Subject: Tracked robot for clearing undergrowth

We clear fire breaks for forest owners and want a tracked forestry robot with a sensor mast. It should carry a clearing tool in front and map the brush as it goes. Our own steel fabrication shop will build ten a year. Two fitters assemble them, and the budget covers one special mould or tool for the whole machine. Aim for a build cost of €90,000 without sensors and tool.

It must pass a 1,000 mm gap between trees and fit a trailer space 2,600 mm long and 2,300 mm high. The trailer takes 1,700 kg without the tool. With the tool on, average ground pressure must stay under 35 kPa. It should reach 3.5 km/h and climb 20 degrees.

The tool weighs 410 kg. The lift must pull 20 kN at the attachment to free it from roots, and tilt it 12 degrees to each side. Tools need 70 L/min of oil at 200 bar through 3/4 in ISO 16028 couplers, with a 1/2 in drain. They keep a category 1 top link (19 mm pin); we can make other brackets to suit you.

We supply the sensors, on 12 V or USB: a lidar (103 mm diameter, 72 high, one 1/4-20 screw), a pan-and-tilt thermal camera (160 mm base, three M6 on a 110 mm circle) and a stereo camera 175 mm wide. The lidar must scan from at least 1.8 m up, and the thermal camera needs a clear view of everything ahead.

A shift is three hours between fills or charges, up to 35 °C, in dust and light rain. Nothing on the machine may light dry litter. Stop buttons and a radio stop must leave it safe, also when power fails. For teaching runs a driver must be able to ride on our seat, whose slides are 330 mm apart, and work everything by hand.

## Design

**A metre between the trees**

The gap and the ground pressure squeeze the tracks from both sides, so I start there. I estimate 1,400 kg for the machine. Fluids, hoses and cables could bring it to 1,550 kg, or 1,960 kg with the tool.

The hull has to hold two track motors end to end. Each reaches 140 mm inward, so a hull 340 mm wide leaves 60 mm between them. With 1,440 mm between sprocket and idler, two 230 mm tracks give 0.66 m² of contact and 19.2 kN / 0.66 m² = 29 kPa. A 180 mm track would give 37 kPa, which is too much. A 300 mm track would make the machine 1,019 mm wide over its grease nipples, which is too wide. So it is 230 mm, in a stock rubber track of 52 links.

Next, the power. The tool takes 70 L/min at 200 bar, which is 23 kW. A battery for three hours at an average of 22 kW holds 66 kWh. At 150 Wh/kg that is 440 kg, against about 205 kg for an engine and its fuel, and takes the machine past 1,700 kg. I choose a 36 kW three-cylinder diesel. The tool needs oil anyway, so the tracks are hydraulic too. One pump stack serves everything: two 28 cc pumps for the tracks, a 32 cc pump for the tool (83 L/min at 2,600 rpm) and a gear pump at 160 bar for lift and tilt.

Engine, pumps and cooler in line take over 1.4 m. A driver's place ahead of them would break the 2,600 mm limit, so the seat plate and its two consoles stand over the pumps. Fuel and oil tanks of about 25 L each flank the engine.

**What the tracks can pull**

Grip sets the highest track pull: 0.85 × 1,810 kg × 9.81 / 2 = 7.5 kN per track with the tool on. On the sprocket's 137.5 mm pitch radius that is 1.03 kN·m. The bought drives have a 30 cc motor and a 22:1 gearbox. They are rated at 1.9 kN·m and peak at 2.9, so a track slips before its drive stalls. A 20 degree climb needs about 4.2 kN per track, including rolling drag. At 78.3 rpm and 864 mm per turn the machine does 4.1 km/h.

Each idler sees twice the track pull. Its recoil spring is caged at 584 N/mm × 31 mm = 18 kN, so it stays shut up to 9 kN of pull. That covers the 8.2 kN of a fully fluid-laden machine. A grease cylinder ahead of the spring sets the tension.

The four lower rollers on each side hang on two bogies. Suppose the whole loaded weight, 19.2 kN, lands on one bogie. A 25 mm shaft held only by the hull would see 19.2 kN × 122 mm, or 1,500 MPa. With its outer end in a side plate, each bush puts 9.6 kN about 50 mm from a support, roughly 320 MPa. 42CrMo4 with a yield of 750 MPa takes that. So a side plate closes each track bay, carried by a stay at the front and a bar at the rear that bolts to a hull web.

The shafts sit 113 mm above the ground and the hull sides must enclose their bores, so the hull clears the ground by only 74 mm, and the side plates reach down to 50 mm. That is little for a forest, and the buyer has still to say how high the stumps stand.

**Lifting, and pushing with one wing**

Lift cylinders under the arms would push with their full bore, but they would drag through the brush. I hang two from a frame above, where they pull. With 50 mm bore and 25 mm rod at 160 bar they pull 47 kN together. Their shortest lever, with the tool right down, is 256 mm. That gives 12 kN·m, or 23 kN at the front of the tool plate, 519 mm from the pivot. A 45 mm bore would give only 17 kN.

The tool hangs on a wing bar that tilts about a central spindle. I size it for both tracks pushing one wing tip against a stump: 0.85 × 1,550 kg × 9.81 = 12.9 kN at 428 mm. The 40 mm spindle alone would see 5.5 kN·m and 880 MPa, above its yield. Two bronze thrust pads at 125 mm to each side back the bar and take most of that; I estimate about 260 MPa is left in the spindle, still to be tested. The bar bends at its bolt hole: 12.9 kN × 212 mm on 73 × 19 mm net is 620 MPa. Structural steel would yield, so bar and tool plate are 450 HB wear steel, yield 1,200 MPa. With the tool on, the tracks push with 16.3 kN, perhaps further out: these sums have to be done again with the tool's width.

One 40/20 cylinder tilts the bar 15 degrees each way. Its lock valve gives way at 190 bar, 9 or 12 kN on one tip with the bar level, depending on the direction, which limits the load on the bar's bolts. Load-holding valves lock the lift. An accumulator can carry part of the tool's weight while it follows the ground.

**Seeing over the hood**

The hood must open over the engine, so the mast can't stand on it. It stands on a bridge over the bulkhead, on four rubber isolators, and the hood hinges below it. Mast and hood weigh 60 kg. At 3 g they put 1.7 kN·m on two posts 145 mm deep and 8 mm thick, which is 30 MPa.

Four mast posts would put two in front of the thermal camera. I use two, behind it. The swivel aerial leans back too; leaning forward, its tip would cross the view about 65 degrees to the right. The lidar sits at the top, under only a flat antenna, with its scan at 2,030 mm. The frame is 30 mm aluminium profile, sawn and drilled, so sensors can move later.

The computer box below gives off about 75 W. Closed, with 0.47 m² of skin, it would run some 27 K above the air, which is too hot at 35 °C. With an open front it would take in rain and dust. So a panel closes the front, and a fan on the left blows 30 m³/h in through a filter and out through another on the right, both under rain hoods. With the fan's own 3 W that holds the rise to about 8 K. The power board has a cover of its own.

An upright exhaust would send its plume across the thermal camera's view to the rear. The pipe therefore runs down and blows out level on the right, 418 mm up.

**Ten a year from a fabrication shop**

The cost aim and the volume rule out castings. Hull, frames, tanks and consoles are mostly laser-cut plate, folded where that saves a weld. The hull sides are plain 16 mm S355 without ribs, which the mass limit allows. Rollers, bushes, pins and axles are turned. The pump plate is laser-cut, then finished on the mill in one set-up: pilot bore, one dowel hole, and a slot for the second dowel that takes up the error in their distance.

The one forming tool goes to the hood. A hand laminate needs a mould as well, and many more hours per hood. I form it from flame-retardant PC-ABS sheet over a raised tool tipped by the bulkhead's 12 degree rake, so the rear wall gets 12 degrees of draft and the sides nearly 3. The cowl and the stereo camera's bracket are printed. Engine, pumps, track drives, cylinders and valves are bought.

**Hoses, wiring and assembly**

The tilt hoses leave the lift frame through a clamp and hang in a loop 730 mm long; their ends are never more than 560 mm apart. The mast takes its power through one plug, and leads pass the box's lid in sealed glands or inside the thermal camera's O-ring. A safety relay feeds the pump controls, valves and engine controller. When it opens, the pumps centre, the track brakes close, the accumulator empties and the engine stops.

The shop welds the hull, then the fitters add drives, bogies and tracks. Engine, pumps and silencer drop in as one pack. Cooler, tanks, bulkhead and hood follow, then tunnel, battery, consoles and lift. The mast is built on the bench and goes on last. For service, two latches free the hood, and axles and tensioners are greased from outside.

**What the brief gets**

The model that follows doesn't have four things that this list asks for: an exhaust that ends above the hood, a heat jacket on the elbow between turbine and silencer, a roll-over frame with a seat belt, and a lock against the tool restarting after a stop. All four must be in it before release.

- Width: met, about 900 mm over filler cap and nipples. Length: met, about 2,360 mm. Height: met, 2,080 mm.
- Mass: not shown. I estimate 1,400 kg, and at most 1,550 with fluids and hoses, of the 1,700 allowed. The roll-over frame and seat have to be added to that; weigh the first machine with them too.
- Ground pressure: met without a driver, 29 kPa average. With 150 kg of roll-over frame and seat and a 100 kg driver it comes to 33 kPa, to be checked by weighing.
- Speed: met, 4.1 km/h. Climb: met on torque and grip; tipping across a slope is to be tested.
- Tool of 410 kg and 20 kN pull: met by calculation, 23 kN less about 1 kN for the lift's own weight, shared by both wings. One wing alone gives way at 8 to 12 kN, depending on direction and tilt.
- Top link: met, 19.5 mm holes in two lugs on the lift frame. The tools need hinged shoes that clamp round the wings.
- Tilt: met, 15 degrees.
- Tool oil: met, 83 L/min from a 320 bar pump, with the couplers and drain asked for; cooling at 35 °C is to be tested.
- Sensor fixings and supply: met, a 1/4-20 screw, three M6 on 110 mm, 12 V and USB. Lidar height: met, 2,030 mm. Thermal view ahead: met, as all of the machine ahead lies over 25 degrees below the camera's axis. The posts hide about 14 degrees each behind, and the swivel aerial a thin line beside the right one. The antenna lead also shades a sliver of the lidar's rear scan.
- Three hours: not shown. The 22 L or so above the fuel outlet last 3.4 hours at 6.4 L/h, but only if the engine averages 22 kW. The tool's full 23 kW, at 85% pump efficiency, burns about 8 L/h and leaves 2.8 hours. Unless the buyer can show a lower average, the tank must grow; long climbs leave more fuel out of reach.
- Rain and dust: met at the computer box by calculation. It is closed, and its fan's 30 m³/h are more than the 23 m³/h that 75 W need at a 10 K rise. How fast the filters clog is to be tested, and so are chaff on the engine's cooler and rain through the lever slots.
- Fire: missed. The silencer has a spark arrester, and pipe, turbine and manifold are lagged, but the elbow between turbine and silencer is bare and needs a jacket too, and a low outlet over dry litter stays a risk. The pipe must end above the hood, blowing upward. That puts the plume in the thermal camera's view to the rear, and the hood must clear the pipe as it opens. The opening in the hood, the shield that keeps the pipe's heat off the plastic, and the loss of view have to be worked out. How hot the lagged parts get is to be tested.
- Stops: two buttons, the radio and a power failure, all to be tested, with the time the tool runs on.
- Driver: met for seat slides, foot rests and hand control of tracks, lift, tilt and tool. Without the switch and the speed knob on the left console, the driver couldn't work the tool pump. After a stop, the controller must want that switch turned off before the tool runs again, which isn't in the model yet. Missed for riding itself: there is no roll-over protection, so I would allow riding only on level ground, and only once a tested roll-over frame and a seat belt are fitted. The frame's feet on the hull and the belt's anchors have to be worked out. Frame and seat must come off together, to clear the thermal camera's view, and between them weigh less than the 150 kg left on the trailer.
- Cost: not costed. Quotes and hours have to be added up before release, against €90,000 and ten machines a year from two fitters. Plate work, bought drives and a single forming tool serve it.

Lift and tilt have no position sensors, so the computer can't know the tool's height from them.

design.py (build123d, millimetres) builds the pieces and their assembly, and ends with product, the parts list, where each made piece names the folder of its shop programs. Its other words: bodies: what moves as one, the first standing still; joins: how the copies of a body hold; joints: a tree, each at 0 in the pose drawn; stops: copies that meet at the end of a range; loops: pins that close a linkage; couples: gears, screws, belts and cables; rolls: how it runs on the floor; springs: their two ends; cables: drawn only; order: each copy with the way it comes from, and how far; show: about six seconds of the product at work; along: threaded on before the wire is fixed; carries: the load of its use; yearly: how many are made in a year; spec: the ratings, loads, sizes and flows of such a product; drives: what moves each axis; tools: tool points with their payload. Part 1 of 6:

FILE: design.py
"""Tracked forestry robot with a sensor mast. x is its left, y runs aft from the middle of the tracks, z is up."""
import functools
import math

from build123d import *


X, Y, Z = Vector(1, 0, 0), Vector(0, 1, 0), Vector(0, 0, 1)
SIDES, CUT = (1, -1), Mode.SUBTRACT
T1, T2, T3, T5, T6, T8, T10, T13, T16, T19, T25 = 1.21, 1.9, 3.04, 4.76, 6.35, 7.94, 9.53, 12.7, 15.88, 19.05, 25.4  # stock plate and flat bar
EDGE_BREAK = 0.3  # the open cut edges of the large outer plates are brushed to this radius before painting; they are drawn square
S235, S355, C45, ALU, PROFILE = "mild steel S235", "structural steel S355", "steel C45", "aluminium 5052-H32", "aluminium 6063-T6"
CRMO = "alloy steel 42CrMo4"  # bought quenched and tempered, yield 750 MPa
WEAR = "wear steel 450 HB"  # yield 1200 MPa
GREY, BLACK, RED, YELLOW, BLUE_PAINT, ZINC = "#4b515c paint", "#1b1c20 paint", "#d23a24 paint", "#d9a11c paint", "#2b8fe3 paint", "zinc steel"
BLUE, WHITE, DARK, RUBBER, ANODISED = "#2b8fe3 plastic", "#f1f2f4 plastic", "#24262b plastic", "black rubber", "aluminium"


def along(point, way, across=None):
    """The place of a piece whose own z points along way."""
    return Plane(point, x_dir=across, z_dir=way).location


def spot(place, *point):
    return (place * Pos(*point)).position


def heading(place, way):
    return spot(place, *way) - place.position


def ring(radius, count, start=0):
    return [(radius * math.cos(a := math.radians(start + 360 * k / count)), radius * math.sin(a)) for k in range(count)]


def mirrored(points):
    return [*points, *((-p[0], *p[1:]) for p in points[::-1])]


def side(x):
    """Sketch plane (y, z) that faces left."""
    return Plane.YZ.offset(x)


def front(y):
    """Sketch plane (x, z) that faces forward."""
    return Plane.XZ.offset(-y)


def level(z):
    return Plane.XY.offset(z)


# Hull
HULL, DECK, KEEL, NOSE, STERN, FENDER = 170, 396, 80, -900, 900, 420
HULL_IN = HULL - T16
HULL_OUTLINE = [(NOSE, KEEL - 6, 30), (STERN, KEEL - 6), (STERN, 318), (795, DECK), (-458, DECK, 8), (-458, 478, 15), (-600, 478, 30), (-660, 522, 30), (-860, 522, 25), (NOSE, 420, 30)]
NOSE_Y, NOSE_TOP, WEBS = NOSE + 8, 262, (-420, 450)
FENDER_LINE = [(896, 318), (780, DECK), (-790, DECK), (-935, 290)]
TAIL_X, TAIL_END, TAIL_Z, TAIL_TOP, TAIL_R = 340, 1195, 205, 318, 115
BEARERS, MOUNT_X, MOUNT_H = (500, 750), 195, 40  # engine mounts
PUMP_MOUNT_Y = -300
MOUNTS = [*((s * MOUNT_X, y) for y in BEARERS for s in SIDES), (0, PUMP_MOUNT_Y)]
COUPLER_LINE = [(NOSE_Y + T10, 200), (NOSE_Y + T10, 280), (NOSE_Y + T10 + 75, 410)]
COUPLERS, DRAIN_COUPLER, COUPLER_FACE = (-48, 22), (-70, -58), along((0, NOSE_Y + T10 + 45, 358), (0, -130, 75), X)
BULKHEAD_STUD, TOOL_STUD = 28, 37  # ISO 8434-1 bulkhead ends 15L (M22x1.5) and 20S (M30x2), long enough for plate, nut and the hose's nut
PORT_STUD = 14  # ISO 9974-2 M22x1.5
SMALL_COUPLER = (27, 32, 42)  # across flats, diameter, length

# Running gear: rubber track 230 x 72 x 52
TRACK_X, TRACK_W, PITCH, TEETH, SPAN_LINKS = 292, 230, 72, 12, 20
WHEEL_R, CARCASS, LUG = 124, 24, 20
AXLE_Z, SPROCKET_Y = WHEEL_R + CARCASS + LUG, -750
IDLER_Y = SPROCKET_Y + SPAN_LINKS * PITCH
GUARD_X, GUARD_LOW, GUARD_HIGH, GUARD_FOLD, GUARD_END, GUARD_WING = 2 * TRACK_X - HULL, 50, 258, -532, 765, (66, 96)
WING_LOW = 74  # where the side plate turns in over the track, it stands 30 to 44 above it
ROLLER_R, ROLLER_L, HUB_L, HUB_D = 50, 136, 179, 45
AXLE, SPIGOT, BUSH_D, BUSH_L, BUSH_FLANGE, END_PLAY = 25, 18, 30, 40, 6, 0.5
LIP_SEAL_D, LIP_SEAL_W, GREASE_X, SPACER_D, SPACER_WALL = 32, 4, 28, 38, 6
IN_HULL, IN_GUARD, IN_CHEEK = 15, 6, 9  # how far spigots and tenons enter the plates
RUN, PRESS = 0.12, 0.06  # pressing a bush in closes its bore by 0.05, which leaves 0.07 to run on
BOGIES, BOGIE_Z, BOGIE_ARM, BOGIE_SWING = (-305, 250), 113, 140, 4
ROLLER_DROP = BOGIE_Z - (LUG + CARCASS + ROLLER_R)
TOP_ROLLER = (-32, AXLE_Z + WHEEL_R - ROLLER_R)
SHAFTS = [*((y, BOGIE_Z) for y in BOGIES), TOP_ROLLER]
CHEEK, FORK, HALF_BAY = ROLLER_L / 2 + BUSH_FLANGE + END_PLAY, HUB_L / 2 + BUSH_FLANGE + END_PLAY, TRACK_X - HULL
AXLE_END, IDLER_END = HALF_BAY + 7.5, HALF_BAY - 2
# With the tool on, a track slips at 7.5 kN, which puts 15 kN on its idler. The caged recoil spring (584 N/mm, ends ground) is set to 18 kN, and meets its stop
# at 27.4 kN, the drive's rated torque, with 580 MPa of static shear. The grease cylinder ahead of it sets the tension; let right back, it gives 80 mm of slack
SPRING_Z, SPRING_L, SPRING_FREE, SPRING_D, SPRING_WIRE, SPRING_COILS, RECOIL = 202, 216, 247, 110, 22, 6, 16
# The tensioner passes over the last roller, 34 above the idler's axle. The rails take that moment, 930 N m at most, as 4.9 kN at each end of the sliders.
# Within their play the fork shifts the rod 1.7 up or 2.1 sideways at the spring seat, whose hole leaves it 3 all round: the rod only pulls
FORK_REACH, SLIDER, SLIDER_TAIL, SLIDER_PLAY, YOKE_H, ROD_L, ROD_HOLE = 134, 80, 30, 1, 130, 300, 22
ANCHOR_Y, ANCHOR_W, ANCHOR_TENON, GREASE_VALVE_Y, RAIL_TAB = 107, 64, 48, 207, (585, 680)
LET_BACK, TAKE_UP, TENSIONER_EARS, TENSIONER_FLANGE = 40, 20, [(s * 46, 0) for s in SIDES], 10
YOKE_Y, TENSIONER_Y = IDLER_Y - FORK_REACH - T25, ANCHOR_Y + ANCHOR_W / 2
SPRING_Y = YOKE_Y - SPRING_L
TENSIONER_L, TENSIONERS = SPRING_Y - T16 - TENSIONER_Y, [along((s * TRACK_X, TENSIONER_Y, SPRING_Z), Y, s * X) for s in SIDES]
YOKE_Z, SPRING_GUIDE = AXLE_Z + (YOKE_H - SLIDER) / 2, SPRING_D - 2 * SPRING_WIRE - 4
GUARD_STAY_Y, GUARD_STAY_BOLTS = -510, (160, 232)
RAILS = [AXLE_Z + s * (SLIDER + SLIDER_PLAY + T13) / 2 for s in SIDES]
RAIL_W, RAIL_SPAN, GUSSET_W = 22, (YOKE_Y - LET_BACK, IDLER_Y + SLIDER_TAIL + TAKE_UP), 95
# Each side plate has a bar that passes under the recoil spring and through the hull side, and is bolted to the rear web
REAR_STAY_W, REAR_STAY_H, REAR_STAY_X, REAR_STAY_BOLTS = 38.1, 50.8, 20, (48, 120)
REAR_STAY = (WEBS[1] + REAR_STAY_W / 2, 116)
REAR_STAYS = [along((s * REAR_STAY_X, *REAR_STAY), s * X, Y) for s in SIDES]
DRIVE_PILOT, DRIVE_BOLTS, HUB_PILOT, HUB_BOLTS = 120, ring(79, 6), 120, ring(76, 8, 22.5)
DRIVES = [along((s * HULL, SPROCKET_Y, AXLE_Z), s * X, Y) for s in SIDES]
PICKUP = along((58, 0, -60), X)  # speed sensor's seat on the motor
IDLERS = [Pos(s * TRACK_X, IDLER_Y, AXLE_Z) for s in SIDES]
PIVOTS = [(s, y) for s in SIDES for y in BOGIES]
HUBS = [along((s * TRACK_X, y, BOGIE_Z), s * X) for s, y in PIVOTS] + [along(p.position, s * X) for s, p in zip(SIDES, IDLERS)]
ROLLERS = [along((s * TRACK_X, y + e * BOGIE_ARM, BOGIE_Z - ROLLER_DROP), s * X) for s, y in PIVOTS for e in (-1, 1)] + [along((s * TRACK_X, *TOP_ROLLER), s * X) for s in SIDES]
ENDS = (Rot(0, 0, 0), Rot(180, 0, 0))
BUSHES = [p * end * Pos(0, 0, length / 2) for places, length in ((ROLLERS, ROLLER_L), (HUBS, HUB_L)) for p in places for end in ENDS]

# Power train
CRANK_Z, BELL_Y, FLYWHEEL_Y, FAN_Y, COOLER_Y = 560, 345, 392, 930, 1050
FOOT_Z, PUMP_Y = DECK + T13 + MOUNT_H, BELL_Y - T16
SAE_B_PILOT, SAE_B_BOLTS, SAE_B_SHAFT = 101.6, 146, 41  # SAE J744 B two-bolt pump flange, 13-tooth spline
BELL_R, BELL_DOWEL_ANGLE = 132, 30  # circle of the bell housing's bolts and dowels
PILOT_BORE, COUPLING_D, SPLINE_SCREW_Y, BELL_DOWEL_D, BELL_DOWELS = SAE_B_PILOT + 0.04, 200, 357, 8, ring(BELL_R, 2, BELL_DOWEL_ANGLE)
# The pump plate slips over the first dowel with a reamed hole, and over the second with a slot that points at the first and takes up the error in their distance
DOWEL_HOLE, DOWEL_SLOT_W, DOWEL_FLOAT = BELL_DOWEL_D + 0.03, BELL_DOWEL_D + 0.05, 1
DOWEL_SLOT = [ring(BELL_R + e * DOWEL_FLOAT, 2, BELL_DOWEL_ANGLE)[1] for e in SIDES]
# Where the engine's plugs are: governor actuator, speed pick-up, oil pressure and coolant senders
ENGINE_PLUGS = [along((120, 590, 808), -Y), along((0, 425, CRANK_Z + 175), Z), along((150, 560, 640), X), along((-40, 445, 860), -Y)]
SILENCER, SILENCER_D, SILENCER_L, EXHAUST_Z = (-280, 790, 1035), 120, 340, 940
PIPE_D, PIPE_WALL, PIPE_R = 38, 2, 76
PIPE_X, PIPE_END, LAGGING = -240, (-408, 826, 418), 8  # the pipe ends level, through the hood's hem behind the right tank
PIPE_STAY, SHIELD_X, SHIELD_Z, SHIELD_SEATS = Pos(-135, PIPE_END[1], 640), -296, 1108, (-190, 20)
PIPE_LINE = [(PIPE_X, PIPE_END[1], 975), (PIPE_X, *PIPE_END[1:]), PIPE_END]

# Hood, bulkhead and side tanks
RAKE, HOOD_WALL, HOOD_END, HOOD_EDGE_R, HOOD_KNEE_R = 12, 4, 1220, 125, 230
HOOD = Pos(0, 270, 750) * Rot(-RAKE, 0, 0)  # the hood's front edge lies in its own x-z plane
CROWN_R, CROWN = 2400, (280, 1238)
FLANK, FLANK_WAY = Vector(380, 300, 750), Vector(1, 0.035, 0.04).normalized()
HOOD_FOOT, HOOD_MIDDLE = -261, (650, 750)
TANK_HEM = [(200, 763), (305, 763, 20), (425, 744), (672, 744, 20), (778, 660, 20)]
HOOD_HEM = {1: [*TANK_HEM, (778, 420), (935, 320)], -1: [*TANK_HEM, (778, PIPE_END[2] + 48), (PIPE_END[1] + 48, PIPE_END[2] + 48, 45), (PIPE_END[1] + 48, 320)]}
VENTS, VENT_W, VENT_R = [(482, 872, 1035), (650, 789, 1020), (815, 680, 984), (968, 566, 930)], 66, 14
HEM_END, HEM_W = (1090, 310), 42
HEM_LINES = {1: [(779, 421), (884, 354), HEM_END], -1: [(875, 356), HEM_END]}
RIM, RIM_TOP, SEAL_W, SEAL_FREE = 26, 496, 6, 8.5
WALL = HOOD * along((0, -RIM - T5, 0), -Y, X)  # front face of the bulkhead
WALL_LOW, WALL_HIGH = spot(WALL, 0, -25, 0), spot(WALL, 0, RIM_TOP + 6, 0)
# The frame behind the bulkhead carries tower and hood, 60 kg: 1670 N m at its feet at 3 g, which is 30 MPa in the posts and 3.5 kN in a bolt
WALL_BACK, POST_X, POST_FOOT, WALL_RAIL, RAIL_V, WALL_RIB_X = WALL_LOW.Y + T5, 250, 145, 60, 245, 92
HEADER_W, HEADER_V = 380, (448, RIM_TOP + 12.5)
BEAM_Y, BEAM_Z, BEAM_X, BEAM_W, BEAM_H = WALL_HIGH.Y + T5, 1252, 292, 80, 20
HINGE, HOOD_SWING, HOOD_BAR_Y, COWL_ROWS = (425, 1285), 35, 465, (530, 690)
RIBS, RIB_H, COWL_WASHER = (-204, -90, 90, 204), 18, 1.6
EAR_X = BEAM_X + T13 + 0.8
HINGE_TIE, CHEEK_X = (417, 1327), 270
STRUT_BOLT, STRUT_FOOT, STRUT_SCREW_X, BALL_D, BALL_H, STRUT_PISTON, STRUT_SLACK = (520, 1092), (600, 770), 394, 13, 13, 200, 10
HOSE_D, SLEEVE_L, PLUG_L, HOSE_EYES = 14, 185, 60, (1312, 1338)
SLEEVES = [WALL * along((s * x, 225, 15), Y, X) for s in SIDES for x in (325, 357)]
OUTLET_D, OUTLET_Z, OUTLET_PITCH = 50, 612, 58  # 0.12 m2 of holes for the cooling air
OUTLETS = [(Vector(OUTLET_PITCH * k / 2, HOOD_END, OUTLET_Z + 0.9 * OUTLET_PITCH * row), Y) for row in range(-4, 5) for k in range(-6 + row % 2, 7, 2)]
AIR_CLEANER, TOWER_SOCKET = WALL * Pos(205, 365, 0), WALL * Pos(75, 440, 0) * Rot(0, 0, 90)
TANK_X, TANK_W, TANK_TOP, TANK_EAR, DRAIN_Y = 343, 164, 735, (350, 22), 720
TANK_LINE = [(765, DECK), (765, 655), (668, TANK_TOP), (245, TANK_TOP), (245, 575), (345, 490), (345, DECK)]
TANK_IN = TANK_X - TANK_W / 2 - T3
# Each tank is held at three points: an outer foot in front, an inner foot behind and an ear on the bulkhead
TANK_FEET = [p for s in SIDES for p in (Pos(s * 388, TANK_LINE[-1][0] - 20, DECK) * Rot(0, 0, 90), Pos(s * (TANK_IN - 20), 690, DECK))]
TANK_PORTS, SPOUT, SUCTION_SPOUT = [(432, 445), (440, 690)], (30, 25), (42, 40)  # suction and return; an elbow's reach and spout
DRAIN_PORTS = [(440, 560), (440, 625)]  # in the oil tank, for the tool motor's leakage and the accumulator's dump
DRAINS = [along((s * TANK_X, DRAIN_Y, DECK), -Z) for s in SIDES]
FILLER, GAUGE, RETURN_FILTER = (406, 405), (408, 545), (312, 505)
LATCH_X, LATCH_Y, LATCH_Z, KEEPER_Z = 394, 325, TANK_TOP + 14, 800

# Pump tunnel, battery box and consoles
TUNNEL_FRONT, TUNNEL_BACK, TUNNEL_TOP = -395, 228, 650
TUNNEL_LINE = [(212, DECK), (182, DECK), (182, 530), (112, TUNNEL_TOP - T3)]
BATTERY, BATTERY_SIZE, BOX_SIZE = Pos(267, -212, DECK), (97, 250, 190), (104, 320, 218)
MAT, POLES = 3, [(-32, e * 100) for e in SIDES]
ISOLATOR = along((215, WALL_LOW.Y, 680), -Y)
SAFETY_BLOCK = Pos(0, TUNNEL_FRONT, 545)  # on the back of the red plate
ACCUMULATOR, BLOCK_BOSS_D = spot(SAFETY_BLOCK, 0, -T6, 0), 44
RIDE_PORTS, BLEED_KNOB = [along((s * 112, 0, 15), -Y) for s in SIDES], along((-112, 0, -28), -Y)
DUMP_PORT, DUMP_COIL = along((-112, 45, -28), Y), along((-82, 45, 8), Y)
SEAT_Z, RISER_X = TUNNEL_TOP + 100, 75
SEAT_TOP = SEAT_Z + T6
POD_R, POD_LEAN, CONSOLE_BACK = 70, 12, 205
LEFT_POD, RIGHT_POD = Pos(298, -452, SEAT_TOP) * Rot(POD_LEAN, 0, 0), Pos(-290, -195, SEAT_TOP) * Rot(POD_LEAN, 0, 0)
LEFT_CONSOLE = dict(pod=LEFT_POD, height=392, depth=170, desk=950)
RIGHT_CONSOLE = dict(pod=RIGHT_POD, height=288, depth=75, desk=930)
CLEATS = [(298, 186), (298, -400), (-290, 170), (-290, -160)]
JOYSTICK = RIGHT_POD * Pos(0, 0, RIGHT_CONSOLE["height"])
STOPS = [Pos(-290, -90, RIGHT_CONSOLE["desk"]), LEFT_POD * along((25, LEFT_CONSOLE["depth"], LEFT_CONSOLE["height"] - 42), Y)]
ROCKERS = [LEFT_POD * Pos(x, 40, LEFT_CONSOLE["height"]) for x in (-22, 22)]
TOOL_CONTROLS = [LEFT_POD * Pos(x, -36, LEFT_CONSOLE["height"]) for x in (-24, 24)]  # the tool pump's switch and speed knob
VALVE_BANK, BANK_ENDS, SPOOLS, COIL_X, LEVER_X = Pos(298, -13, SEAT_TOP), (-262, 143), (-111, -37, 37, 111), 30, -20
LEVER_D, LEVER_TOP = 8, 308
SERVICE_PORTS = [VALVE_BANK * along((45, y, 0), -Z, X) for y in SPOOLS]  # outboard of the battery box, with 300 of free drop for a tool's hose ends
WORK_PORTS = [VALVE_BANK * along((x, BANK_ENDS[0], z), -Y, X) for x in (-32, 0, 32) for z in (28, 55)]  # right and left lift cylinder, roll cylinder
FEED_PORTS, ADAPTOR_L = [VALVE_BANK * along((-30, y, 0), -Z, X) for y in (70, 120)], 16  # pressure and return
HATCH, HATCH_SIZE = along((RIGHT_POD.position.X + POD_R, 15, 845), X, Y), (270, 110)  # to the fuses and the safety relay
PANEL = along((RIGHT_POD.position.X - POD_R - T6, 0, 0), -X, -Y)  # outer face of the interface panel: (forward, up)
NAME_BOARDS, CONSOLE_CLIP = [PANEL * Pos(55, 890, -T6), along((LEFT_POD.position.X + POD_R, 22, 835), X, Y)], Pos(LEFT_POD.position.X + POD_R, 130, LEFT_CONSOLE["desk"] + 1.5)
HAND_GUARD = Pos(RIGHT_POD.position.X - POD_R - T5, -188, 1005) * Rot(45, 0, 0)

# Tool lift
LIFT_PIVOT, LIFT_TOP, LIFT_EYE, LIFT_RANGE = (-597, 443), (-627, 947), (-975, 586), (-44.4, 5)
LIFT_TRAVEL, ROLL_TRAVEL = (-33, 247), (-53, 57)  # the pistons' end stops are the ends of both ranges
RAM_X, EYE_W, PIN, JOURNAL, LIFT_BUSH_D, FLANGE, BOSS_D, BOSS_L, LUG_X = 125, 27, 25, 20, 32, 3, 56, 51, 37
GAP = EYE_W + 2 * END_PLAY
FRAME_IN = HULL + T2  # the frame drops over the hull with room, which shims then fill
FRAME_X, FRAME_TUBE, FRAME_TUBES, FRAME_BOLTS = FRAME_IN + T13, 40, [(-678, 995), (-614, 718)], [(-515, 440), (-764, 495), (-844, 433)]
FRAME_OUTLINE = [(-882, DECK + 2, 5), (-460, DECK + 2, 5), (-460, 478, 15), (-575, 478, 20), (-560, 730, 60), (-612, 895, 20), (-582, 960, 32), (-632, 992, 15), (-648, 1040, 12), (-787, 1040, 12), (-882, 600, 60)]
FRAME_WINDOWS = [[(-668, 925, 15), (-762, 935, 15), (-803, 745, 15), (-714, 728, 30), (-625, 790, 15)], [(-655, 678, 12), (-773, 688, 12), (-770, 573, 12), (-648, 568, 12)]]
FACE_LEAN, ROLL_RANGE = 29, (-15, 15)
SPINDLE, SPINDLE_HEAD, SPINDLE_ROOT, SPINDLE_SINK = 40, (56, 12), 1.5, 2
ROLL_BUSH_D, ROLL_SPIGOT, ROLL_BOSS_D, ROLL_BOSS_L, ROLL_WELD, HORN_BOSS_D, GREASE_HOLE = 46, 56, 62, 62, 6, 40, 12
THRUST_PADS, THRUST_D, THRUST_PLAY = [(s * RAM_X, 18) for s in SIDES], 40, 0.15
FACE = Pos(0, -1112, 504) * Rot(90 - FACE_LEAN, 0, 0)  # front of the tool plate: (left, up, forward)
HORN, ROLL_FOOT, ROLL_EYE_W, WING_BOLT = (212, 345), (212, 50), 20, (216, 44)
HEAD_FRONT = ROLL_BOSS_L + FLANGE + END_PLAY
HEAD_BACK, ROLL_BACK, SPINDLE_END = HEAD_FRONT + T25, HEAD_FRONT - END_PLAY - ROLL_EYE_W / 2, FLANGE + THRUST_PLAY
WING_TIP, WING_LOWER, WING_UPPER = 428, 8, 80
WING_OUTLINE = mirrored([(170, -48, 20), (236, WING_LOWER, 25), (WING_TIP, WING_LOWER, 14), (WING_TIP, WING_UPPER, 14), (118, WING_UPPER, 15), (96, 50, 15)])
TOOL_OUTLINE = [(-248, -48, 20), (248, -48, 20), (248, 381, 35), (176, 381, 35), (160, 92, 30), (120, 86, 20), (95, 50, 15), (-60, 50, 15), (-108, 122, 20), (-182, 122, 20), (-205, 82, 15), (-248, 80, 10)]
REST_FOOT, REST_PIVOT, REST_LINK, REST_LEAN, REST_X = (-699, 532), (-602, 864), 175, 22, 326
REST_SPAN = Vector(0, *REST_PIVOT) - Vector(0, *REST_FOOT)
REST_KNEE = Vector(0, *REST_FOOT) + REST_SPAN / 2 + REST_SPAN.cross(X).normalized() * math.sqrt(REST_LINK**2 - REST_SPAN.length**2 / 4)
REST_JOINTS, ROSETTE_T, ROSETTE_TOOTH, ROSETTE_TEETH = [Vector(0, *REST_FOOT), REST_KNEE, Vector(0, *REST_PIVOT)], 2.5, 1.5, 24
REST_GAP = 2 * ROSETTE_T + ROSETTE_TOOTH
REST_STEP = REST_GAP + T13
TREAD_X = REST_X + 2 * REST_STEP + REST_GAP
REST = Pos(0, *REST_PIVOT) * Rot(REST_LEAN, 0, 0)
TREADS = [REST * along((s * 320, -12, 160), -Y, X) for s in SIDES]
LIFT_WAY = Vector(0, *LIFT_EYE) - Vector(0, *LIFT_TOP)
LIFT_RAMS = [along((s * RAM_X, *LIFT_TOP), LIFT_WAY, s * X) for s in SIDES]
RIDE_BANJO, RIDE_COIL = along((-56, 0, 125), -X), along((-43, 0, 90), -Z)  # on a lift cylinder
ROLL_RAM = FACE * along((*HORN, -ROLL_BACK), -Y, Z)
ROLL_PORTS, TAIL_L, TAIL_SWIVEL, ROLL_HOSE_D = (44, 189), 50, 25, 11
LOCK_TAILS = [along((-20, -50, z), -X, -Z) * Rot(0, 0, TAIL_SWIVEL) * Rot(0, 45, 0) * Pos(0, 0, TAIL_L) for z in (105, 135)]
CLAMP_EDGE = Vector(0, *FRAME_WINDOWS[0][4][:2]) - Vector(0, *FRAME_WINDOWS[0][3][:2])
CLAMP_PLATE, CLAMP_NUT, CLAMP_H = 3, 9, 32  # heights of the plate, its nut and the whole clamp
CLAMP, CLAMP_BORES = along(Vector(FRAME_IN + T13 / 2, *FRAME_WINDOWS[0][3][:2]) + CLAMP_EDGE * 0.65, X.cross(CLAMP_EDGE), X), [(e * 10, 16.5) for e in SIDES]
BOSSES = [along((s * RAM_X, *LIFT_PIVOT), s * X, Z) for s in SIDES]
ARM_NIPPLE, ROLL_NIPPLE = along((BOSS_D / 2, 0, 0), X), along((0, ROLL_BOSS_D / 2, GREASE_HOLE - ROLL_BOSS_L), Y)
NIPPLES = [*(p * Pos(0, 0, AXLE_END) for p in ROLLERS[:8]), *(p * Pos(0, 0, IDLER_END) for p in HUBS[4:]), *(p * ARM_NIPPLE for p in BOSSES), FACE * ROLL_NIPPLE]

# Sensor tower: 30 x 30 slot 8 profile
TOWER_Y, BRIDGE_X, BRIDGE_TUBE, BRIDGE_TOP, ISOLATOR_H = 407, 255, 50, 1380, 15
BRIDGE_Y = BEAM_Y + BEAM_W - BRIDGE_TUBE / 2 - 4
TOWER = Pos(0, TOWER_Y, BRIDGE_TOP + ISOLATOR_H + T6)  # top of the box's floor
BOX, BOX_H, BAR, MAST_H, BAR_CORE = 280, 275, 30, 586, 6.8
POST = (BOX - BAR) / 2
RAIL_L, RAIL_SCREWS, PANEL_SCREWS, BACK_SCREWS = BOX - 2 * BAR, (-70, 70), (42, 238), (60, 220)
CORNERS = [(s * POST, e * POST) for e in (-1, 1) for s in SIDES]
QUARTERS = [Rot(0, 0, a) for a in (0, 90, 180, 270)]
BROW, BROW_WALL, BROW_L, LIDAR_Y, LIDAR_D, LIDAR_H = 40, 3, 210, 68, 103, 72
STEREO_DROP, STEREO_SCREWS = 36.5, [(s * 13, -9.5) for s in SIDES]
LIDAR_DOWELS = [(0, e * 44.45) for e in SIDES]  # the lidar's two 5/32 in dowel holes
ARM_L = POST - BAR / 2 - BROW / 2
DOME_D, DOME_BASE, DOME_AXIS, BALL_R, BALL_W = 160, 47, 154, 68, 84
DOME, LIDAR = TOWER * Pos(0, 0, BOX_H + T6), TOWER * Pos(0, LIDAR_Y, MAST_H + T6)
TOWER_HOLE, AERIALS, BRACE_FOOT, BRACE_HEAD = (68, -82), [(98, 55), (20, 96)], 398, 300
SWIVEL_AERIAL, AERIAL_LEAN = (-102, 99), -48  # leans back, out of the thermal camera's view ahead
GLANDS, DOME_SEAL = [(-76, 88), (-90, 56), (76, 88)], 130  # for the leads of lidar, stereo camera and antenna; the O-ring under the dome
RACK = TOWER * along((0, POST - BAR / 2 - T6, 0), -Y, X)  # face of the mounting plate
AIRWAY_Z, AIRWAY_D = 140, 76
AIRWAYS = [TOWER * along((s * (BOX / 2 + T2), 0, AIRWAY_Z), X * s, Y * s) for s in SIDES]  # fan on the left, outlet on the right; their y points up
BOARD_SIZE, BOARD_T, BOARD_LIFT = (100, 70), 1.6, 8
BOARD_HOLES = [(0, 30), *((s * 45, e * 30) for s in SIDES for e in SIDES)]
BOARD_INLET, BOARD_OUTLETS, TERMINAL_H = (-32, -27), [(x, 27) for x in (-33, -12, 12, 33)], 12
BOARD = RACK * Pos(50, 95, BOARD_LIFT)
COVER, COVER_H, COVER_WALL, COVER_EARS = BOARD * Pos(0, 0, -BOARD_LIFT), 48, 2, [(-43, 47), (43, -49)]

# Grommets: (clear width, height and corner radius; wall; places)
GROMMET_NECK = 3
GROMMETS = {
    "Grommet": ((44, 44, 22), T6, [Pos(TOWER_HOLE[0], TOWER_Y + TOWER_HOLE[1], BRIDGE_TOP), along((200, WALL_LOW.Y, 582), -Y), along((135, TUNNEL_FRONT - T6, 470), -Y)]),
    "Tower grommet": ((30, 30, 15), T6, [TOWER * Pos(*TOWER_HOLE, 0), LIDAR * Pos(-85, 20, 0)]),
    "Battery grommet": ((12, 12, 6), T2, [BATTERY * along((-BOX_SIZE[0] / 2 - T2, y, 202), -X) for _, y in POLES]),
    "Hose grommet": ((104, 60, 29), T6, [Pos(298, -338, SEAT_TOP)]),
    "Console grommet": ((26, 26, 13), T6, [Pos(262, 151, SEAT_TOP)]),
    "Harness grommet": ((90, 40, 19), T6, [Pos(-290, 2, SEAT_TOP)]),
    "Tunnel edging": ((180, 87, 20), T3, [along((s * (TUNNEL_LINE[1][0] + T3), 110, 468), X * s, Y) for s in SIDES]),
    "Web edging": ((210, 125, 30), T13, [along((0, WEBS[0], 282), Y, X)]),
}

# Boxed units: (place, width, length, height); each has a screw ear at both ends
UNITS = {
    "Radio receiver": (PANEL * Pos(145, 755, 0), 145, 120, 58),
    "Vehicle controller": (PANEL * Pos(-2, 705, 0), 110, 175, 42),
    "CAN interface": (PANEL * Pos(-92, 730, 0), 42, 120, 45),
    "Brake valve": (PANEL * Pos(-40, 530, 0) * Rot(0, 0, 90), 80, 100, 55),
    "Fuse box": (Pos(-290, 90, SEAT_TOP), 85, 90, 55),
    "Safety relay": (Pos(-290, -85, SEAT_TOP) * Rot(0, 0, 180), 75, 80, 90),
    "Main fuse": (WALL * Pos(150, 70, -T5) * Rot(0, 180, 0), 44, 70, 30),
    "Engine controller": (WALL * Pos(0, 130, -T5) * Rot(0, 180, 0), 130, 100, 36),
    "Tower socket": (TOWER_SOCKET, 40, 50, 42),
    "Computer": (TOWER * Pos(-55, -25, 0), 100, 130, 195),
    "Converter": (TOWER * Pos(78, 8, 0), 56, 100, 38),
    "Ethernet switch": (RACK * Pos(55, 195, 0), 90, 60, 28),
    "Lidar interface": (RACK * Pos(-55, 180, 0), 80, 80, 28),
    "Inertial unit": (TOWER * along((14, -72, 145), X, Y), 58, 105, 26),
    "Satellite receiver": (TOWER * Pos(-45, -85, BOX_H) * Rot(180, 0, 90), 40, 55, 42),
}
EAR, EAR_T, PANEL_UNITS, WALL_UNITS = 8, 3, list(UNITS)[:4], ("Tower socket", "Main fuse", "Engine controller")

# Standard fasteners, by thread diameter
THREAD_PITCH = {3: 0.5, 4: 0.7, 5: 0.8, 6: 1, 6.35: 1.27, 8: 1.25, 10: 1.5, 12: 1.75, 16: 2, 20: 2.5}
CLEARANCE = {3: 3.4, 4: 4.5, 5: 5.5, 6: 6.6, 6.35: 7, 8: 9, 10: 11, 12: 13.5, 16: 17.5}
FLATS = {5: 8, 6: 10, 8: 13, 10: 16, 12: 18, 16: 24}
HEX_HEAD = {6: 4, 8: 5.3, 10: 6.4, 12: 7.5, 16: 10}
NUT_HEIGHT = {5: (4.7, 6.2), 6: (5.2, 7), 8: (6.8, 9.2), 10: (8.4, 11.4), 12: (10.8, 14.4), 16: (14.8, 19.6)}
CAP_HEAD = {5: (8.5, 4), 6: (10, 5), 8: (13, 6), 10: (16, 8), 12: (18, 10)}
BUTTON_HEAD = {3: (5.7, 1.65, 2), 4: (7.6, 2.2, 2.5), 5: (9.5, 2.75, 3), 6: (10.5, 3.3, 4), 6.35: (11, 3.3, 4), 8: (14, 4.4, 5)}
WASHER_BORE, WASHER_D, WASHER_T = 17, 30, 3  # ISO 7089 M16
STANDARD = {"Bolt": "ISO4017", "Cap screw": "ISO4762", "Button screw": "ISO7380", "Set screw": "ISO4026"}

PIECES, TAPPED, REAMED, DRILLED, FASTENERS, in_work = {}, {}, {}, {}, {}, []


def piece(name, **entry):
    """Enters a piece in the parts list, and keeps the holes that its function taps, reams and cross-drills."""
    def enter(make):
        PIECES[name] = entry if "bought" in entry else {"folder": make.__name__[5:], **entry}

        @functools.cache
        @functools.wraps(make)
        def once():
            TAPPED[name], REAMED[name], DRILLED[name] = [], [], []
            in_work.append(name)
            shape = make()
            in_work.pop()
            if TAPPED[name] and "bought" in entry:
                entry["threads"] = TAPPED[name]
            return shape
        once.piece = name
        return once
    return enter


def made(name, material, finish, **more):
    return piece(name, material=material, finish=finish, **more)


def bought(name, what, grams, finish, **more):
    return piece(name, bought=what, grams=grams, finish=finish, **more)


class Screws:
    """Equal screws of one fastening. seats: (point under the head, the way it faces); grip: what they clamp."""

    def __init__(self, kind, d, length, grip, seats, nuts=False):
        self.d, self.length, self.grip = d, length, grip
        self.seats = [(Vector(p), Vector(w).normalized()) for p, w in seats]
        self.names = [fastener(f"{kind} M{d}x{length}", f"{STANDARD[kind]} M{d}x{length}", p, w) for p, w in self.seats]
        self.nuts = [lock_nut(d, p - w * grip, -w) for p, w in self.seats] if nuts else []

    def seen(self, at):
        return [(spot(at.inverse(), *p), heading(at.inverse(), w)) for p, w in self.seats]


def fastener(name, standard, point, way):
    PIECES[name] = {"bought": standard}
    FASTENERS.setdefault(name, []).append(along(point, way))
    return f"{name}-{len(FASTENERS[name])}"


def lock_nut(d, point, way):
    return fastener(f"Lock nut M{d}", f"ISO7040 M{d}", point, way)


def on(place, points, height=0, way=1):
    """Seats at points of a place's x-y plane."""
    return [(spot(place, u, v, height), heading(place, Z * way)) for u, v in points]


def flanks(x, points, way=1):
    """Seats at (y, z) points on the left side, then on the right."""
    return [(Vector(s * x, y, z), X * s * way) for s in SIDES for y, z in points]


def crown(y, height=0):
    """The place on the hood's top at y."""
    return Pos(0, CROWN[0], CROWN[1] - CROWN_R) * Rot(-math.degrees(math.asin((y - CROWN[0]) / CROWN_R)), 0, 0) * Pos(0, 0, CROWN_R + height)


def flank(s, y, z, height=0):
    """The point on the hood's side at (y, z), and the way it faces."""
    way = Vector(s * FLANK_WAY.X, FLANK_WAY.Y, FLANK_WAY.Z)
    return Vector(s * (FLANK.X - ((y - FLANK.Y) * FLANK_WAY.Y + (z - FLANK.Z) * FLANK_WAY.Z) / FLANK_WAY.X), y, z) + way * height, way


# Fastenings: whatever has no lock nut goes in with thread-locking compound
HERE, CRANK, BOND = Location(), along((0, 0, CRANK_Z), -Y, X), 0.1
SPROCKET_SEAT = TRACK_X - HULL - T19 / 2
HOOD_BAR, HOOD_STACK, GRILLE_DEPTH = crown(HOOD_BAR_Y, BOND), 2 * BOND + HOOD_WALL, -HOOD_WALL - BOND - T1 / 2
drive_screws = Screws("Cap screw", 12, 30, T16, [q for p in DRIVES for q in on(p, DRIVE_BOLTS, -T16, -1)])
sprocket_bolts = Screws("Bolt", 10, 35, T19, [q for p in DRIVES for q in on(p, HUB_BOLTS, SPROCKET_SEAT + T19)])
shaft_bolts = Screws("Bolt", 12, 30, T5 + T16 - IN_HULL, flanks(HULL_IN - T5, SHAFTS, -1))
GREASE_BOLTS = flanks(GUARD_X + T6 + T5, SHAFTS)
anchor_bolts = Screws("Bolt", 10, 25, T5 + T6 - IN_GUARD, flanks(GUARD_X + T6 + T5, [(ANCHOR_Y + e * 14, SPRING_Z) for e in SIDES]))
barrel_bolts = Screws("Bolt", 8, 80, ANCHOR_W, [q for p in TENSIONERS for q in on(p, TENSIONER_EARS, -ANCHOR_W, -1)])
ram_bolts = Screws("Bolt", 8, 20, TENSIONER_FLANGE, [q for p in TENSIONERS for q in on(p, TENSIONER_EARS, TENSIONER_L - TENSIONER_FLANGE, -1)])
guard_stay_bolts = Screws("Bolt", 10, 25, T6, flanks(GUARD_X + T6, [(GUARD_STAY_Y, z) for z in GUARD_STAY_BOLTS]))
rear_stay_bolts = Screws("Bolt", 16, 40, T13, [((s * x, WEBS[1] - T13, REAR_STAY[1]), -Y) for s in SIDES for x in REAR_STAY_BOLTS])
axle_bolts = Screws("Bolt", 12, 25, T5 + T10 - IN_CHEEK, [q for p in ROLLERS[:8] for q in on(p, [(0, 0)], -CHEEK - T10 - T5, -1)])
idler_screws = Screws("Set screw", 8, 20, 0, [(spot(p, e * (FORK + T25 / 2), (AXLE - RUN) / 2 + 20, 0), Y) for p in IDLERS for e in SIDES])
mount_bolts = Screws("Bolt", 12, 25, 12, on(HERE, MOUNTS, FOOT_Z + 12))
coupling_screws = Screws("Cap screw", 8, 25, 10, on(CRANK, ring(85, 4, 45), 10 - FLYWHEEL_Y))
spline_screw = Screws("Set screw", 8, 20, 0, on(HERE, [(0, SPLINE_SCREW_Y)], CRANK_Z + 31))
bell_bolts = Screws("Bolt", 10, 35, T16, on(CRANK, ring(BELL_R, 6), -PUMP_Y))
pump_bolts = Screws("Bolt", 12, 30, 15, on(CRANK, ring(SAE_B_BOLTS / 2, 2), 15 - PUMP_Y))
fan_bolt = Screws("Bolt", 12, 25, 8, on(CRANK, [(0, 0)], -FAN_Y - 8, -1))
cooler_bolts = Screws("Bolt", 8, 25, 5 + T6, on(HERE, [(s * 200, COOLER_Y + e * 58) for s in SIDES for e in SIDES], TAIL_TOP + 5), nuts=True)
silencer_bolts = Screws("Bolt", 8, 20, 8, on(HERE, [(-140, SILENCER[1] + e * 78) for e in SIDES], EXHAUST_Z + 8))
shield_bolts = Screws("Bolt", 6, 12, T2, on(HERE, [(x, SILENCER[1] + e * 38) for x in SHIELD_SEATS for e in SIDES], SHIELD_Z + T2))
pipe_bolts = Screws("Bolt", 8, 20, T5, [(spot(PIPE_STAY, -T5, e * 24, -28), -X) for e in SIDES])
tank_bolts = Screws("Bolt", 8, 25, T8 + T5, [q for p in TANK_FEET for q in on(p, [(0, 0)], T8)], nuts=True)
tank_screws = Screws("Bolt", 6, 12, T3, flanks(TANK_X + TANK_W / 2 + T3, [(272, 690), (272, 595)]))
wall_bolts = Screws("Bolt", 10, 35, T13 + T5, on(HERE, [(s * x, WALL_BACK + y) for s in SIDES for x in (188, 222) for y in (20, POST_FOOT - 20)], DECK + T13), nuts=True)
ear_bolts = Screws("Bolt", 8, 25, 2 * T5, on(WALL, [(s * TANK_EAR[0], TANK_EAR[1]) for s in SIDES]), nuts=True)
cleaner_bolts = Screws("Button screw", 6, 20, 5 + T5, on(AIR_CLEANER, ring(96, 3, 90), 5), nuts=True)
tunnel_bolts = Screws("Button screw", 6, 16, T3 + T5, on(HERE, [(s * 201, y) for s in SIDES for y in (-372, 30, 200)], DECK + T3), nuts=True)
red_bolts = Screws("Bolt", 8, 25, T6 + T5, on(HERE, [(s * 184, TUNNEL_FRONT - 40) for s in SIDES], DECK + T6), nuts=True)
block_bolts = Screws("Bolt", 8, 20, T6, [(ACCUMULATOR + X * 55 * s, -Y) for s in SIDES])
strap_screws = Screws("Button screw", 6, 16, T2 + T5, on(BATTERY, [(0, e * 146) for e in SIDES], T2), nuts=True)
box_screws = Screws("Button screw", 6, 16, T2 + T5, on(BATTERY, [(0, e * (BOX_SIZE[1] / 2 + 16)) for e in SIDES], T2), nuts=True)
seat_bolts = Screws("Bolt", 8, 20, T6 + 4, on(HERE, [(s * RISER_X, y) for s in SIDES for y in (-282, 182)], SEAT_TOP), nuts=True)
runner_screws = Screws("Button screw", 6, 10, T3, on(HERE, [(s * 165, y) for s in SIDES for y in (-280, 80)], SEAT_TOP + T3))
console_bolts = Screws("Bolt", 8, 16, T6, on(HERE, [(x + e * 35, y) for x, y in CLEATS for e in SIDES], SEAT_Z, -1))
valve_bolts = Screws("Bolt", 8, 20, T6, on(VALVE_BANK, [(8, BANK_ENDS[0] + 15), (8, BANK_ENDS[1] - 15)], -T6, -1))
joystick_screws = Screws("Button screw", 5, 16, 5 + T3, on(JOYSTICK, [(s * 52, v) for s in SIDES for v in (-18, 52)], 5), nuts=True)
panel_screws = Screws("Button screw", 6, 16, T6 + T3, on(PANEL, [(-100, 836), (50, 836), (180, 836)]))
hatch_screws = Screws("Button screw", 6, 12, T2 + T3, on(HATCH, [(s * (HATCH_SIZE[0] / 2 + 12), 0) for s in SIDES], T2))
STAY_X, STAY_HEAD, STAY_FOOT = LEFT_POD.position.X + POD_R, (175, 800), (5, DECK + 26)
stay_bolts = Screws("Bolt", 8, 20, T5, flanks(STAY_X + T5, [STAY_HEAD, STAY_FOOT])[:2])
steady_bolts = Screws("Bolt", 8, 16, T3, flanks(STAY_X, [(-229, 782), (-29, 782)])[:2])
blank_screws = Screws("Button screw", 6, 10, T3, flanks(STAY_X, [(-89, 893), (-49, 893)])[:2])  # close the mounts for a further control
unit_screws = {name: Screws("Button screw", 4, 10, EAR_T, on(p, [(0, e * (length / 2 + EAR)) for e in SIDES], EAR_T)) for name, (p, _, length, _) in UNITS.items()}
bar_screws = Screws("Button screw", 6, 20, T6 + HOOD_STACK, on(HOOD_BAR, [(x, 0) for x in RIBS], T6))
tie_bolts = Screws("Bolt", 10, 45, BEAM_X + T13 - CHEEK_X, flanks(BEAM_X + T13, [HINGE_TIE]))
cowl_screws = Screws("Button screw", 6, 20, COWL_WASHER + 4 + HOOD_STACK, [q for y in COWL_ROWS for q in on(crown(y, COWL_WASHER + 4 + BOND), [(x, 0) for x in RIBS[::3]])])
keepers = Screws("Cap screw", 8, 12, HOOD_WALL + BOND, [flank(s, LATCH_Y, KEEPER_Z) for s in SIDES])
STRUT_SEATS = [flank(s, *STRUT_BOLT) for s in SIDES]
STRUT_HEADS = [along(p - w * (keepers.grip + T1 + T8 + BALL_H), w) for p, w in STRUT_SEATS]
STRUT_FEET = [along((p.position.X, *STRUT_FOOT), X * -s) for s, p in zip(SIDES, STRUT_HEADS)]
STRUT_WAY = STRUT_HEADS[0].position - STRUT_FEET[0].position
STRUT_STROKE = round((spot(Pos(0, *HINGE) * Rot(HOOD_SWING, 0, 0) * Pos(0, *HINGE).inverse(), *STRUT_HEADS[0].position) - STRUT_FEET[0].position).length - STRUT_WAY.length + 0.5)
STRUTS = [along(p.position, STRUT_WAY, X * s) for s, p in zip(SIDES, STRUT_FEET)]
STRUT_LUGS = [Pos(spot(p, 0, 0, BALL_H + T5)) * Rot(0, 0, 90 - 90 * s) for s, p in zip(SIDES, STRUT_FEET)]
lug_screws = Screws("Button screw", 6, 16, T5 + T3, on(HERE, [(s * STRUT_SCREW_X, STRUT_FOOT[0] + e * 13) for s in SIDES for e in SIDES], TANK_TOP + T5))
filter_screws = Screws("Button screw", 6, 16, 5 + T3, on(HERE, [(-RETURN_FILTER[0], RETURN_FILTER[1] + e * 46) for e in SIDES], TANK_TOP + 5))
brace_bolt = Screws("Bolt", 6, 16, T3 + T5, on(WALL, [(0, BRACE_FOOT)], T3), nuts=True)
brace_screw = Screws("Bolt", 6, 10, T3, on(HERE, [(0, BRACE_HEAD)], BRIDGE_TOP - T6 - T3, -1))
bracket_screws = Screws("Button screw", 5, 12, T6, on(TOWER, [(32, y) for y in (-90, -58)], T6))
frame_bolts = Screws("Bolt", 16, 35, WASHER_T + T13 + T2, flanks(FRAME_X + WASHER_T, FRAME_BOLTS))
lift_bolts = Screws("Bolt", 12, 25, T5, flanks(FRAME_X + T5, [LIFT_PIVOT, LIFT_TOP]))
eye_bolts = Screws("Bolt", 12, 25, T5, flanks(RAM_X - GAP / 2 - T10 - T5, [LIFT_EYE], -1))
roll_bolt = Screws("Bolt", 16, 35, T10, on(FACE, [(0, 0)], SPINDLE_END + T10))
thrust_screws = Screws("Button screw", 8, 40, T25 + T2, on(FACE, THRUST_PADS, -HEAD_BACK, -1))
foot_screw = Screws("Set screw", 8, 20, 0, [(spot(FACE, ROLL_FOOT[0] + (JOURNAL - RUN) / 2 + 20, ROLL_FOOT[1], T25 / 2 - HEAD_BACK), X)])
wing_bolts = Screws("Bolt", 16, 40, WASHER_T + T19, on(FACE, [(s * WING_BOLT[0], WING_BOLT[1]) for s in SIDES], WASHER_T))
horn_bolt = Screws("Bolt", 12, 25, T5, on(FACE, [HORN], T5))
lock_screws = Screws("Cap screw", 6, 40, 33, [(spot(ROLL_RAM, 0, -66, z), heading(ROLL_RAM, -Y)) for z in (90, 150)])
clamp_bolt = Screws("Bolt", 6, 30, CLAMP_H - CLAMP_NUT, on(CLAMP, [(0, 0)], CLAMP_H))
rest_bolts = Screws("Bolt", 16, 35, REST_STEP, flanks(REST_X + REST_STEP, [REST_FOOT]))
knee_bolts = Screws("Bolt", 16, 55, REST_STEP + T13, flanks(REST_X + 2 * REST_STEP, [(REST_KNEE.Y, REST_KNEE.Z)]), nuts=True)
tread_bolts = Screws("Bolt", 16, 55, REST_STEP + T10, flanks(TREAD_X + T10, [REST_PIVOT]), nuts=True)
lamp_screws = Screws("Button screw", 5, 10, T5, on(TREADS[1], [(s * 48, 108) for s in SIDES], T5))
RAIL_POINTS = [tuple(spot(q, u, -POST, 0))[:2] for q in QUARTERS for u in RAIL_SCREWS]
floor_screws = Screws("Button screw", 5, 30, T6, on(TOWER, RAIL_POINTS, -T6, -1))
lid_screws = Screws("Button screw", 5, 30, T6, on(TOWER, RAIL_POINTS, BOX_H + T6))
post_screws = Screws("Button screw", 8, 20, T6, on(TOWER, CORNERS[:2], BOX_H + T6))
mast_screws = Screws("Button screw", 8, 20, T6, on(TOWER, CORNERS[2:], MAST_H + T6))
brow_screws = Screws("Button screw", 5, 16, T6 + BROW_WALL, on(TOWER, [(u, 0) for u in RAIL_SCREWS], MAST_H + T6))
top_screws = Screws("Button screw", 5, 30, T6, on(TOWER, [*((u, POST) for u in RAIL_SCREWS), *((s * POST, BROW / 2 + y) for s in SIDES for y in (20, ARM_L - 20))], MAST_H + T6))
side_screws = Screws("Button screw", 5, 25, T2, [(spot(TOWER, s * (BOX / 2 + T2), e * POST, z), X * s) for s in SIDES for e in (-1, 1) for z in PANEL_SCREWS])
back_screws = Screws("Button screw", 5, 25, T2, [(spot(TOWER, s * POST, e * (BOX / 2 + T2), z), Y * e) for e in SIDES for s in SIDES for z in BACK_SCREWS])  # and the front's
airway_screws = Screws("Button screw", 4, 10, T2, [q for p in AIRWAYS for q in on(p, [(s * 43, e * 43) for s in SIDES for e in SIDES], -T2, -1)])
rack_screws = Screws("Button screw", 5, 12, T6, on(TOWER, [(x, POST - BAR / 2 - 23) for x in (-90, 15)], T6))
dome_screws = Screws("Button screw", 6, 16, T6, on(DOME, ring(55, 3, 90), -T6, -1))
stereo_screws = Screws("Cap screw", 5, 45, STEREO_DROP + BROW_WALL, on(TOWER, STEREO_SCREWS, MAST_H - BROW - STEREO_DROP, -1))
board_screws = Screws("Button screw", 3, 6, BOARD_T, on(BOARD, BOARD_HOLES, BOARD_T))
cover_screws = Screws("Button screw", 4, 10, EAR_T, on(COVER, COVER_EARS, EAR_T))
isolator_nuts = [lock_nut(8, (x, TOWER_Y + y, BRIDGE_TOP - T6), -Z) for x, y in CORNERS]
strut_nuts = [lock_nut(8, p, w) for p, w in STRUT_SEATS]
lug_nuts = [lock_nut(8, p.position, X * -s) for s, p in zip(SIDES, STRUT_LUGS)]

stop_nuts = [lock_nut(16, (s * TRACK_X, SPRING_Y - T16 - WASHER_T, SPRING_Z), -Y) for s in SIDES]
yoke_nuts = [lock_nut(16, (s * TRACK_X, YOKE_Y, SPRING_Z), -Y) for s in SIDES]
WASHERS = [p * Pos(0, 0, TENSIONER_L - WASHER_T) for p in TENSIONERS] + [along(p, -w) for p, w in wing_bolts.seats + frame_bolts.seats]


# Sketches and features
def rounded(points, radii, closed):
    """Lines through points, with an arc of the given radius at each corner."""
    edges, stops = [], []
    for k, (p, r) in enumerate(zip(points, radii)):
        if not r:
            stops.append((p, None, p))
            continue
        a, b = (points[k - 1] - p).normalized(), (points[(k + 1) % len(points)] - p).normalized()
        half = math.radians(a.get_angle(b)) / 2
        stops.append((p + a * (r / math.tan(half)), p + (a + b).normalized() * (r / math.sin(half) - r), p + b * (r / math.tan(half))))
    for k, (start, middle, end) in enumerate(stops):
        if middle is not None:
            edges.append(Edge.make_three_point_arc(start, middle, end))
        following = stops[(k + 1) % len(stops)][0]
        if (closed or k + 1 < len(stops)) and (following - end).length > 1e-6:
            edges.append(Edge.make_line(end, following))
    return Wire(edges)


def outline(points):
    """A face through corners (u, v) or (u, v, radius)."""
    return Face(rounded([Vector(*p[:2]) for p in points], [p[2] if len(p) > 2 else 0 for p in points], True))


def oblong(u0, u1, v0, v1, r=0):
    return outline([(u0, v0, r), (u1, v0, r), (u1, v1, r), (u0, v1, r)])


def centred(w, h, r=0):
    return oblong(-w / 2, w / 2, -h / 2, h / 2, r)


def discs(d, *centres):
    return [Pos(*c) * Face(Wire.make_circle(d / 2)) for c in centres or [(0, 0)]]


def slot(a, b, width):
    run = Vector(*b) - Vector(*a)
    return Pos(Vector(*a) + run / 2) * Rot(0, 0, math.degrees(math.atan2(run.Y, run.X))) * centred(run.length + width, width, width / 2)


def hexagon(flats):
    return outline(ring(flats / math.sqrt(3), 6))


def folded(line, t, r):
    """The section of a bent sheet: one face follows line, and the metal lies to its left. r: inside radius, unless a corner has its own."""
    points = [Vector(*p[:2]) for p in line]
    lefts = [Z.cross(b - a).normalized() for a, b in zip(points, points[1:])]
    near, far = [], []
    for k, p in enumerate(points):
        a, b = lefts[max(k - 1, 0)], lefts[min(k, len(lefts) - 1)]
        q, turn, inside = p + (a + b) * (t / (1 + a.dot(b))), a.cross(b).Z, line[k][2] if len(line[k]) > 2 else r
        near.append((p.X, p.Y, (inside + t * (turn > 0)) * (abs(turn) > 1e-9)))
        far.append((q.X, q.Y, (inside + t * (turn < 0)) * (abs(turn) > 1e-9)))
    return outline(near + far[::-1])


def pad(plane, faces, depth, mode=Mode.ADD, both=False):
    """Extrudes faces from a plane or place."""
    plane = plane if isinstance(plane, Plane) else Plane(plane)
    extrude([plane * f for f in (faces if isinstance(faces, list) else [faces])], depth, dir=plane.z_dir, both=both, mode=mode)


def pierce(plane, faces, depth=40):
    pad(plane, faces, depth, CUT, both=True)


def trim(plane, face):
    pad((plane if isinstance(plane, Plane) else Plane(plane)).offset(-1500), face, 3000, Mode.INTERSECT)


def block(x0, x1, y0, y1, z0, z1, r=0, mode=Mode.ADD):
    pad(level(z0), oblong(x0, x1, y0, y1, r), z1 - z0, mode)


def boss(point, way, d, length, mode=Mode.ADD):
    pad(along(point, way), discs(d), length, mode)


def turned(profile, places=(HERE,), mode=Mode.ADD):
    """Revolves a profile (radius, z) about the z of each place."""
    for place in places:
        revolve(place * (Plane.XZ * outline(profile)), Axis(place), mode=mode)


def sleeve(bore, d, z0, z1, c=0.5):
    a, b = bore / 2, d / 2
    turned([(a + c, z0), (b - c, z0), (b, z0 + c), (b, z1 - c), (b - c, z1), (a + c, z1), (a, z1 - c), (a, z0 + c)])


def pin(d, z0, z1, head=None):
    """A pin with lead-ins; head: (diameter, height) beyond z1."""
    top = [(d / 2, z1), (head[0] / 2, z1), (head[0] / 2, z1 + head[1] - 1), (head[0] / 2 - 1, z1 + head[1]), (0, z1 + head[1])] if head else [(d / 2, z1 - 1), (d / 2 - 1, z1), (0, z1)]
    turned([(0, z0), (d / 2 - 1, z0), (d / 2, z0 + 1), *top])


def box_tube(w, h, wall, z0, z1):
    pad(level(z0), centred(w, h, 2 * wall), z1 - z0)
    pad(level(z0), centred(w - 2 * wall, h - 2 * wall, wall), z1 - z0, CUT)


def thread(d, start, end, male=False, pitch=None):
    TAPPED[in_work[-1]].append({"male": male, "d": d, "pitch": pitch or THREAD_PITCH[d], "from": tuple(start), "to": tuple(end)})


def stud(point, way, d, length, pitch=None):
    boss(point, way, d, length)
    thread(d, Vector(point), Vector(point) + way * length, True, pitch)
